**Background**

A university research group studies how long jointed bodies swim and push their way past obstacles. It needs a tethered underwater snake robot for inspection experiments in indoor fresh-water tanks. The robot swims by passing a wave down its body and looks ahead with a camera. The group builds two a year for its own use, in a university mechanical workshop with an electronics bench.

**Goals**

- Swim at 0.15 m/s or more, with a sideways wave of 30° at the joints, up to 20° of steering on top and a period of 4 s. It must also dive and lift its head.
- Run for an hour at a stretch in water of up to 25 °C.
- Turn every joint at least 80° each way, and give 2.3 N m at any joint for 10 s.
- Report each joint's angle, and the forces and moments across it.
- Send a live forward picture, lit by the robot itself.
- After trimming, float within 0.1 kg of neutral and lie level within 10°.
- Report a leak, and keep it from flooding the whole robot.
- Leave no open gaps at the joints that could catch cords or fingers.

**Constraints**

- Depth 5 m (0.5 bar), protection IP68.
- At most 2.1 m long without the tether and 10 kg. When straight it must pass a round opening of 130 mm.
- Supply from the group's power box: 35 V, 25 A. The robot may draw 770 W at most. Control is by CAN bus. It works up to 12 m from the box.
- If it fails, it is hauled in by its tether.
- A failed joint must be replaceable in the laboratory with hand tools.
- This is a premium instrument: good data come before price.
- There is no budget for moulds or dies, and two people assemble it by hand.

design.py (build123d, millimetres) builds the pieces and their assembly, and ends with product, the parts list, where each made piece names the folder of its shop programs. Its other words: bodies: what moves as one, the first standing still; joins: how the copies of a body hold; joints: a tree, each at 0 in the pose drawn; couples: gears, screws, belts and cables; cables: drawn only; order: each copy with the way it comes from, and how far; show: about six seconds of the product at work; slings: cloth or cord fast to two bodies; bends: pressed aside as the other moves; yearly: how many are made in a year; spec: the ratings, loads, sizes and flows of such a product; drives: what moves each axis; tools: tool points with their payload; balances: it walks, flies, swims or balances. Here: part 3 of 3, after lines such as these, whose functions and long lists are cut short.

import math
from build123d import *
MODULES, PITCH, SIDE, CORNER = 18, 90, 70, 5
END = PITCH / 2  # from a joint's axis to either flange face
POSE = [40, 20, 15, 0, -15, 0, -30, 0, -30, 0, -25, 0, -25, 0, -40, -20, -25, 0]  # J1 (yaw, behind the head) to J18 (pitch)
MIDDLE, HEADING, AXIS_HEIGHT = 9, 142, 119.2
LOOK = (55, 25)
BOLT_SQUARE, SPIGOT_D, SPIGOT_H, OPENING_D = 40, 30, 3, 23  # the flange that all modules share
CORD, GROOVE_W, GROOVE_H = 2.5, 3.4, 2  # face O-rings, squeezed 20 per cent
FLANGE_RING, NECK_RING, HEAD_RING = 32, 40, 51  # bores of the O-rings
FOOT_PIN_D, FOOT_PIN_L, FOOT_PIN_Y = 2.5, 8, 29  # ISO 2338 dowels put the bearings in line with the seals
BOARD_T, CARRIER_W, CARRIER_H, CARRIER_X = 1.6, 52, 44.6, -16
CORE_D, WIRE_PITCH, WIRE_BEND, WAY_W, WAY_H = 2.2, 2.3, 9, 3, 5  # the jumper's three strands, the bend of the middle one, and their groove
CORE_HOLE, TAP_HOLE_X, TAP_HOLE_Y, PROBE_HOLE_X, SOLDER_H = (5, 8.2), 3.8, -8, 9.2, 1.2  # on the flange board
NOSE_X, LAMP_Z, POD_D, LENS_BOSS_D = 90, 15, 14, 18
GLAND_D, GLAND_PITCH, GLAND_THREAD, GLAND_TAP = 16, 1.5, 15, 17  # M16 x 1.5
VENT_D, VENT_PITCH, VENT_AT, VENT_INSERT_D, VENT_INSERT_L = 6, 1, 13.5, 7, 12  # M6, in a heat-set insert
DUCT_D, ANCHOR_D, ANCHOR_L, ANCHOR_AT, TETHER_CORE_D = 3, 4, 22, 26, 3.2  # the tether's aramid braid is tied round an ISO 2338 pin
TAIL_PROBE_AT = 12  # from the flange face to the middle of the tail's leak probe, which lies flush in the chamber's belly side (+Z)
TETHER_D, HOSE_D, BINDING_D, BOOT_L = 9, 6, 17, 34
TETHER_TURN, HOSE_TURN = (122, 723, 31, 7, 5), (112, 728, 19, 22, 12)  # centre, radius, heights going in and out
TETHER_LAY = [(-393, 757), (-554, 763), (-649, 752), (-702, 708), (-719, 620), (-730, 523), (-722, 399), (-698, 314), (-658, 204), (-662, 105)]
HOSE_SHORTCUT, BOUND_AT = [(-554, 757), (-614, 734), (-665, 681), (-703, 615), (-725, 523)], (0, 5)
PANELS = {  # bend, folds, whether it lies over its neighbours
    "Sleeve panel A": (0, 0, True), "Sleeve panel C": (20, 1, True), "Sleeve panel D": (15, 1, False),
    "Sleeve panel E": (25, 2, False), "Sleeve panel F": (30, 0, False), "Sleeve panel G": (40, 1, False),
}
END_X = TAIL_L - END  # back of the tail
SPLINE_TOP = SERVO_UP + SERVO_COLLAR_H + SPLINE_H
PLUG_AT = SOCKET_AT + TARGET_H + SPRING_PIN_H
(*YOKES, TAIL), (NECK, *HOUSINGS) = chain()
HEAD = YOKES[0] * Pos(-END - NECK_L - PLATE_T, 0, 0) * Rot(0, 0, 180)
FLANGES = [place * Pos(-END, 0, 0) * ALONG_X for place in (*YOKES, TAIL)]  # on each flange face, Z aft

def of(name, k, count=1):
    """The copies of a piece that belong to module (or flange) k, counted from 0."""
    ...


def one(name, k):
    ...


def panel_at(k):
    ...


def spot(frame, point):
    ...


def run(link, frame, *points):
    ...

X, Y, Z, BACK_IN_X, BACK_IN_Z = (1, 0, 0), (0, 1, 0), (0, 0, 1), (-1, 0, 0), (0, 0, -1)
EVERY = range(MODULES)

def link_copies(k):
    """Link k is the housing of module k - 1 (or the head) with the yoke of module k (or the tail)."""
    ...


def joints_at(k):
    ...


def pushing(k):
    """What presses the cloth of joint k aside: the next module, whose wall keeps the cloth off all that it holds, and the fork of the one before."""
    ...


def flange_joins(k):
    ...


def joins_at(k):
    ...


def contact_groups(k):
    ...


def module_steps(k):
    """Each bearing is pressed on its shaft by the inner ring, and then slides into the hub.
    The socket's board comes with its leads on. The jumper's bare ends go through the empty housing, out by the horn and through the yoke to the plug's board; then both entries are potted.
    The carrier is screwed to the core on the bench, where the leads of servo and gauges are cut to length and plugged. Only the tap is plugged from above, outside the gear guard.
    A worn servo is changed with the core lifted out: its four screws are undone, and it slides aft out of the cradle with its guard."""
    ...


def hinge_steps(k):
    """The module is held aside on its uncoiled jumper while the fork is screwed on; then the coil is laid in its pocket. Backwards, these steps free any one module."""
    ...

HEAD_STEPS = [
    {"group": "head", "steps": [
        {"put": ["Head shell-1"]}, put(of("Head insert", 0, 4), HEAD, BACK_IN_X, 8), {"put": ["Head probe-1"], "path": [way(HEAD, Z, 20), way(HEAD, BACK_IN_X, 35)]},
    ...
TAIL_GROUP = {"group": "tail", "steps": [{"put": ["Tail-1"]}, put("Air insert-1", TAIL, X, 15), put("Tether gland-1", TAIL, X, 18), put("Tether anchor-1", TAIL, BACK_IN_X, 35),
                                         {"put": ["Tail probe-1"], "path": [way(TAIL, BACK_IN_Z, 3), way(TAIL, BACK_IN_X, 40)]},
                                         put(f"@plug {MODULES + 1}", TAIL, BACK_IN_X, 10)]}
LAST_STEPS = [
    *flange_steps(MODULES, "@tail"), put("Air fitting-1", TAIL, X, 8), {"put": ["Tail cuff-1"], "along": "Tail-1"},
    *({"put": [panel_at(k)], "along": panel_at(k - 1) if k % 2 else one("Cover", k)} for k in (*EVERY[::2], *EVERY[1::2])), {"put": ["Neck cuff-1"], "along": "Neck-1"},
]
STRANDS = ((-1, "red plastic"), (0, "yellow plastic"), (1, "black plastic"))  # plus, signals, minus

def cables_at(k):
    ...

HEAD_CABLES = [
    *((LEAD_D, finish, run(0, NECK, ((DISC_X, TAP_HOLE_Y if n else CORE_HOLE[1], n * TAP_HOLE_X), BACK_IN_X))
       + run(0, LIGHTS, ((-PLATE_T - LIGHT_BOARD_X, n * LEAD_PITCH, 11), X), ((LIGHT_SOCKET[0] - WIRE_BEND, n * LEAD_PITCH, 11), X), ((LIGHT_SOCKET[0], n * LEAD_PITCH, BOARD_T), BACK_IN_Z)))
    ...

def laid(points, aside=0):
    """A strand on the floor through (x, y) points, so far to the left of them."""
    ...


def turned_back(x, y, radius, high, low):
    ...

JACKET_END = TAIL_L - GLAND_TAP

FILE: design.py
TETHER_CABLES = [
    *((TETHER_CORE_D if n else CORE_D, finish, run(MODULES, FLANGES[-1], ((n * CORE_HOLE[0], CORE_HOLE[1], PLUG_AT + BOARD_T), Z), ((n * 2.8, ANCHOR_D, ANCHOR_AT), Z), ((n * 2.5, 1, JACKET_END), Z)))
      for n, finish in STRANDS),
    (1.5, "#d8c040 fabric", run(MODULES, FLANGES[-1], ((0, -2, JACKET_END), BACK_IN_Z), ((0, -ANCHOR_D / 2 - 0.7, ANCHOR_AT), BACK_IN_Z), ((0, 0, ANCHOR_AT - ANCHOR_D / 2 - 0.7), Y))),  # aramid braid, 2 kN
    (1, "blue plastic", run(MODULES, FLANGES[-1], ((1, OPENING_D / 2, TAIL_PROBE_AT + 5), (0, -1, 0)), ((8, 6, TAIL_PROBE_AT + 2), (1, -2, -2)), ((PROBE_HOLE_X, 0, PLUG_AT + BOARD_T), BACK_IN_Z))),  # from the tail's leak probe
    (TETHER_D, "black rubber", run(MODULES, TAIL, ((JACKET_END - END, 0, 0), X), ((END_X + BOOT_L, 0, 0), X)) + turned_back(*TETHER_TURN) + laid(TETHER_LAY, -HOSE_D / 2)),
    (HOSE_D, "dark grey plastic", run(MODULES, TAIL, *(((END_X + x, -VENT_AT, -VENT_AT), X) for x in (5, 20))) + turned_back(*HOSE_TURN)
     + laid(TETHER_LAY, TETHER_D / 2)[:2] + laid(HOSE_SHORTCUT)[1:-1] + laid(TETHER_LAY, TETHER_D / 2)[5:]),
    *((BINDING_D, "black rubber", laid(TETHER_LAY)[n:n + 2]) for n in BOUND_AT),
]


def gait(step, steps=6, amplitude=31, shift=40):
    yaw = {f"J{k + 1}": round(amplitude * math.sin(math.radians(shift * k / 2 - 360 * step / steps + 100)) - POSE[k]) for k in EVERY[::2]}
    lift = 7 * math.sin(math.pi * step / steps)
    return yaw | {f"J{k + 1}": round(lift - POSE[k]) for k in EVERY[1::2]}


def made(folder, material, finish, **more):
    return {"folder": folder, "material": material, "finish": finish, **more}


def bought(name, material, finish, grams, **more):
    return {"bought": name, "material": material, "finish": finish, "grams": grams, **more}


def thread(male, d, pitch, start, end):
    return {"male": male, "d": d, "pitch": pitch, "from": list(start), "to": list(end)}


def sunk_screw(d, length, pitch, grams):
    return bought(f"countersunk thread-forming screw for plastics {d} x {length}, A4", "stainless steel 316", "stainless steel", grams, threads=[thread(True, d, -pitch, (0, 0, -d / 2), (0, 0, -length))])


SERVO_NAME = "digital robot servo 40 x 20 x 37, coreless motor in an all-aluminium case, titanium gears, potentiometer, 7.4 V 4 A, 2.9 N m, 0.14 s for 60 deg, 180 deg of travel"
BEARING_NAME = "flanged ball bearing F6801 12 x 21 x 5, stainless, C3"
PINS_NAME = "spring-pin connector, 4 x 3 gold pins on 4 mm, 6 high, 1.4 stroke, 100 V 9 A a pin"
PROBE_NAME, RESIN_NAME = "leak detector probe, two bare electrodes", "polyurethane resin for underwater cable joints, 80 Shore A, with its primer"
CUFF_NAME = "dry-suit wrist seal, bottle shape, latex"

product = {
    "name": "Underwater snake robot",
    "yearly": 2,
    "pieces": {
        "Housing": made("housing", "PA12", "#3f9a45 paint"),
        "Cover": made("cover", "aluminium 6061-T6", "green anodised aluminium"),
        "Yoke": made("yoke", "PA12", "#3f9a45 paint"),
        "Cover gasket": made("cover_gasket", "silicone", "black rubber"),
        "Drive arm": made("drive_arm", "aluminium 6061-T6", "green anodised aluminium"),
        "Sensor frame": made("sensor_frame", "aluminium 7075-T6", "aluminium"),
        "Drive shaft": made("drive_shaft", "stainless steel 420", "stainless steel"),
        "Idler pin": made("idler_pin", "aluminium 6061-T6", "grey anodised aluminium"),
        "Servo gear": made("servo_gear", "stainless steel 420", "stainless steel"),
        "Trim weight": made("trim_weight", "stainless steel 316", "stainless steel"),
        "Head weight": made("head_weight", "stainless steel 316", "stainless steel"),
        "Float": made("float", "foam", "#e6e3d8 plastic"),
        "Arm float": made("arm_float", "foam", "#e6e3d8 plastic"),
        "Gear guard": made("gear_guard", "PA12", "white plastic"),
        "Flange board": made("flange_board", "FR4", "green"),
        "Carrier board": made("carrier_board", "FR4", "green"),
        "Head shell": made("head_shell", "PA12", "#1b1f22 paint"),
        "Head plate": made("head_plate", "aluminium 6061-T6", "aluminium"),
        "Cheek window": made("cheek_window", "acrylic", "#ff2a1a plastic"),
        "Lamp port": made("lamp_port", "acrylic", "#ff2a1a plastic"),
        "Lens port": made("lens_port", "acrylic", "clear"),
        "Light board": made("light_board", "FR4", "green"),
        "Neck": made("neck", "PA12", "#1b1f22 paint"),
        "Tail": made("tail", "PA12", "#1b1f22 paint"),

        **{name: made(name.lower().replace(" ", "_"), "fabric", "#202428 fabric") for name in PANELS},
        "Servo case": bought(SERVO_NAME, "aluminium 6061-T6", "black anodised aluminium", 66),
        "Servo output": bought(SERVO_NAME, "titanium grade 2", "steel", 2, threads=[thread(False, 3, 0.5, (0, 0, SPLINE_TOP), (0, 0, SPLINE_TOP - 6))]),
        "Bearing outer ring": bought(BEARING_NAME, "stainless steel 420", "steel", 5),
        "Bearing inner ring": bought(BEARING_NAME, "stainless steel 420", "steel", 2),
        "Shaft seal": bought("rotary shaft seal 12 x 20 x 4, NBR, stainless spring", "rubber NBR", "black rubber", 1.4),
        "Angle magnet": bought("ring magnet 20 x 10 x 3, magnetised across, neodymium", "neodymium", "nickel", 5.3),
        "Heat pad": bought("soft thermal gap pad 12.5 x 1.5, self-adhesive, conductivity 6", "silicone", "blue rubber", 0.6),
        "Strain gauges": bought("foil strain gauges 350 ohm, one full and three half bridges on a flexible carrier", "PET", "orange plastic", 0.1),
        "Controller card": bought("microcontroller card 26 x 18 with CAN transceiver, 3.3 V 0.1 A", "FR4", "blue plastic", 4),
        "Servo thermistor": bought("NTC temperature sensor 10 k, flat tab", "PA6", "blue plastic", 0.3),
        **{name: bought(PROBE_NAME, "FR4", "gold", 0.4) for name in ("Leak probe", "Head probe", "Tail probe")},
        "Bus socket": bought("JST PH side-entry socket with its plug, 5 poles, keyed, 100 V 2 A", "PA6", "white plastic", 0.6),
        "Servo socket": bought("Molex Nano-Fit upright socket with its plug, 5 poles, keyed, 250 V 8 A", "PA6", "black plastic", 1.4),
        "Gauge socket": bought("JST SH side-entry socket with its plug, 8 poles, keyed, 50 V 1 A", "PA6", "white plastic", 0.2),
        "Flange socket": bought("target connector for spring pins, 4 x 3 gold pads on 4 mm, 100 V 9 A a pad", "PBT-GF30", "black plastic", 1.5),
        **{name: bought(PINS_NAME, "PBT-GF30", "black plastic", 2.5) for name in ("Flange plug", "Tether plug")},
        "Wire potting": bought(RESIN_NAME, "resin", "black plastic", 0.7),
        "Plug potting": bought(RESIN_NAME, "resin", "black plastic", 2.3),
        "Camera": bought("miniature colour camera 12 x 22 with wide-angle lens, 5 V 0.1 A", "aluminium 6061-T6", "black paint", 8),
        "Tether gland": bought("submersible cable gland M16 x 1.5, long thread, with seal and strain-relief boot, cable 9 mm, IP68", "PA6", "black plastic", 9, threads=[thread(True, GLAND_D, GLAND_PITCH, (0, 0, 0), (0, 0, -GLAND_THREAD))]),
        "Air fitting": bought("push-in pneumatic fitting M6, 6 mm tube, straight, 10 bar", "brass", "nickel", 11, threads=[thread(True, VENT_D, VENT_PITCH, (0, 0, 0), (0, 0, -5))]),
        "Neck cuff": bought(CUFF_NAME, "rubber NR", "#202428 rubber", 12),
        "Tail cuff": bought(CUFF_NAME, "rubber NR", "#202428 rubber", 12),
        "Flange O-ring": {"bought": f"ORING {FLANGE_RING}x{CORD}"},
        "Neck O-ring": {"bought": f"ORING {NECK_RING}x{CORD}"},
        "Head O-ring": {"bought": f"ORING {HEAD_RING}x{CORD}"},
        "Air insert": {"bought": f"INSERT M{VENT_D}x{VENT_INSERT_L}"},
        "Flange insert": {"bought": "INSERT M3x5"},
        "Head insert": {"bought": "INSERT M3x5"},
        "Cover insert": {"bought": "INSERT M2.5x5"},
        # The machine screws have a locking patch of nylon, which their size names can't say
        **{name: {"bought": size, "material": "stainless steel 316", "finish": "stainless steel"} for name, size in (
            ("Flange screw", "ISO4762 M3x8"), ("Head screw", "ISO4762 M3x8"), ("Servo screw", "ISO7380 M3x6"), ("Gear screw", "ISO7380 M3x6"), ("Shaft screw", "ISO10642 M3x8"),
            ("Carrier screw", "ISO4762 M2x6"), ("Cover screw", "ISO10642 M2.5x8"), ("Pin screw", "ISO10642 M3x8"), ("Frame dowel", f"ISO2338 {FOOT_PIN_D}x{FOOT_PIN_L}"), ("Tether anchor", f"ISO2338 {ANCHOR_D}x{ANCHOR_L}"))},
        "Weight screw": sunk_screw(2.5, 8, 1.1, 0.3),
        "Frame screw": sunk_screw(2.5, 12, 1.1, 0.4),
        "Arm screw": sunk_screw(3, 16, 1.3, 0.75),
        "Neck screw": sunk_screw(3, 16, 1.3, 0.75),
    },
    "bodies": {**{f"link {k}": link_copies(k) for k in (MIDDLE, *range(MODULES + 1))},
               **{f"servo output {k + 1}": [one(name, k) for name in ("Servo output", "Servo gear", "Gear screw")] for k in EVERY}},
    "joins": [
        *(join for k in EVERY for join in joins_at(k)),
        *(join for k in range(MODULES + 1) for join in flange_joins(k)), *([insert, "Head shell-1", "press"] for insert in of("Head insert", 0, 4)),
        *([part, "Head shell-1", "glue"] for part in (*of("Cheek window", 0, 2), *of("Lamp port", 0, 2), "Lens port-1", "Camera-1", "Head probe-1", *of("Head weight", 0, 2))),
        ["Tether anchor-1", "Tail-1", "glue"], ["Tail probe-1", "Tail-1", "glue"], ["Air insert-1", "Tail-1", "press"],
        ["Neck cuff-1", panel_at(0), "glue"], *([panel_at(k - 1), panel_at(k), "sew"] for k in EVERY[1:]), ["Tail cuff-1", panel_at(MODULES - 1), "glue"],
        ["Neck cuff-1", "Neck-1", "press"], ["Tail cuff-1", "Tail-1", "press"],
    ],
    "joints": [joint for k in (*reversed(range(MIDDLE)), *range(MIDDLE, MODULES)) for joint in joints_at(k)],
    "couples": [{"follows": f"servo {k + 1}", "drive": f"J{k + 1}", "ratio": -1, "between": [one("Servo gear", k), one("Drive shaft", k)]} for k in EVERY],
    # the servo holds 1.1 N m for good, and the swimming wave asks 0.9 at most as a root mean square. With 4.5 K/W through pad, cover and cloth, its case is then 21 and 14 K over the water.
    "drives": [{"joint": f"J{k + 1}", "by": [one("Servo case", k), one("Servo output", k)], "rated": 2.3, "peak": 2.8, "speed": 430} for k in EVERY],
    # The tube is fast only at its cuffs. The modules push it aside, and each joint's own two tucks roll out to give the 57 mm that it takes at 90 degrees
    "slings": [[panel_at(k), f"link {k}", f"link {k + 1}"] for k in EVERY],
    "bends": [[panel_at(k), piece] for k in EVERY for piece in pushing(k)],
    "tools": [{"on": "Head shell-1", "at": spot(HEAD, (NOSE_X, 0, 0)), "payload_kg": 0}],  # it carries only its own camera
    "balances": True,
    "cables": [{"d": d, "finish": finish, "through": through} for d, finish, through in (*(cable for k in EVERY for cable in cables_at(k)), *HEAD_CABLES, *TETHER_CABLES)],
    "order": [*(group for k in range(MODULES + 1) for group in contact_groups(k)), TAIL_GROUP, *(step for k in EVERY for step in module_steps(k)), *HEAD_STEPS,
              *(step for k in EVERY for step in hinge_steps(k)), *LAST_STEPS],
    "show": [{"light": True, "seconds": 0.4}, *({"move": gait(step), "seconds": 0.6 if step else 1, "steady": step > 0} for step in range(7)),
             {"move": {"J1": -LOOK[0] - POSE[0], "J2": LOOK[1] - POSE[1]}, "seconds": 0.8}, {"move": {f"J{k + 1}": 0 for k in EVERY}, "seconds": 1}],
    # The hose keeps the sleeve 20 mbar under the water's pressure, so that the cloth lies on the pieces and holds no free air. Housings, floats, the other solids and the cloth then displace 7.74 litres,
    # and the coil pockets and the slits that the cloth spans (3 to 6 mm) 0.54 to 0.63 more, at any depth. So it just floats, and the servos bear drag and no weight; 16 weight seats are free.
    # Straight, its centre of gravity lies 1.2 mm under the centre of buoyancy, which rights it with 0.1 N m, and it lies level within 1 degree across and 4 along.
    # The pressure is that of 5 m of water, which presses from outside
    "spec": {"grams": 8000, "volts": 35, "watts": 770, "ip": 68, "loads": [{"joint": f"J{MIDDLE}", "newton_metres": 2.3}, {"in": f"Housing-{MIDDLE}", "bar": 0.5}]},
}
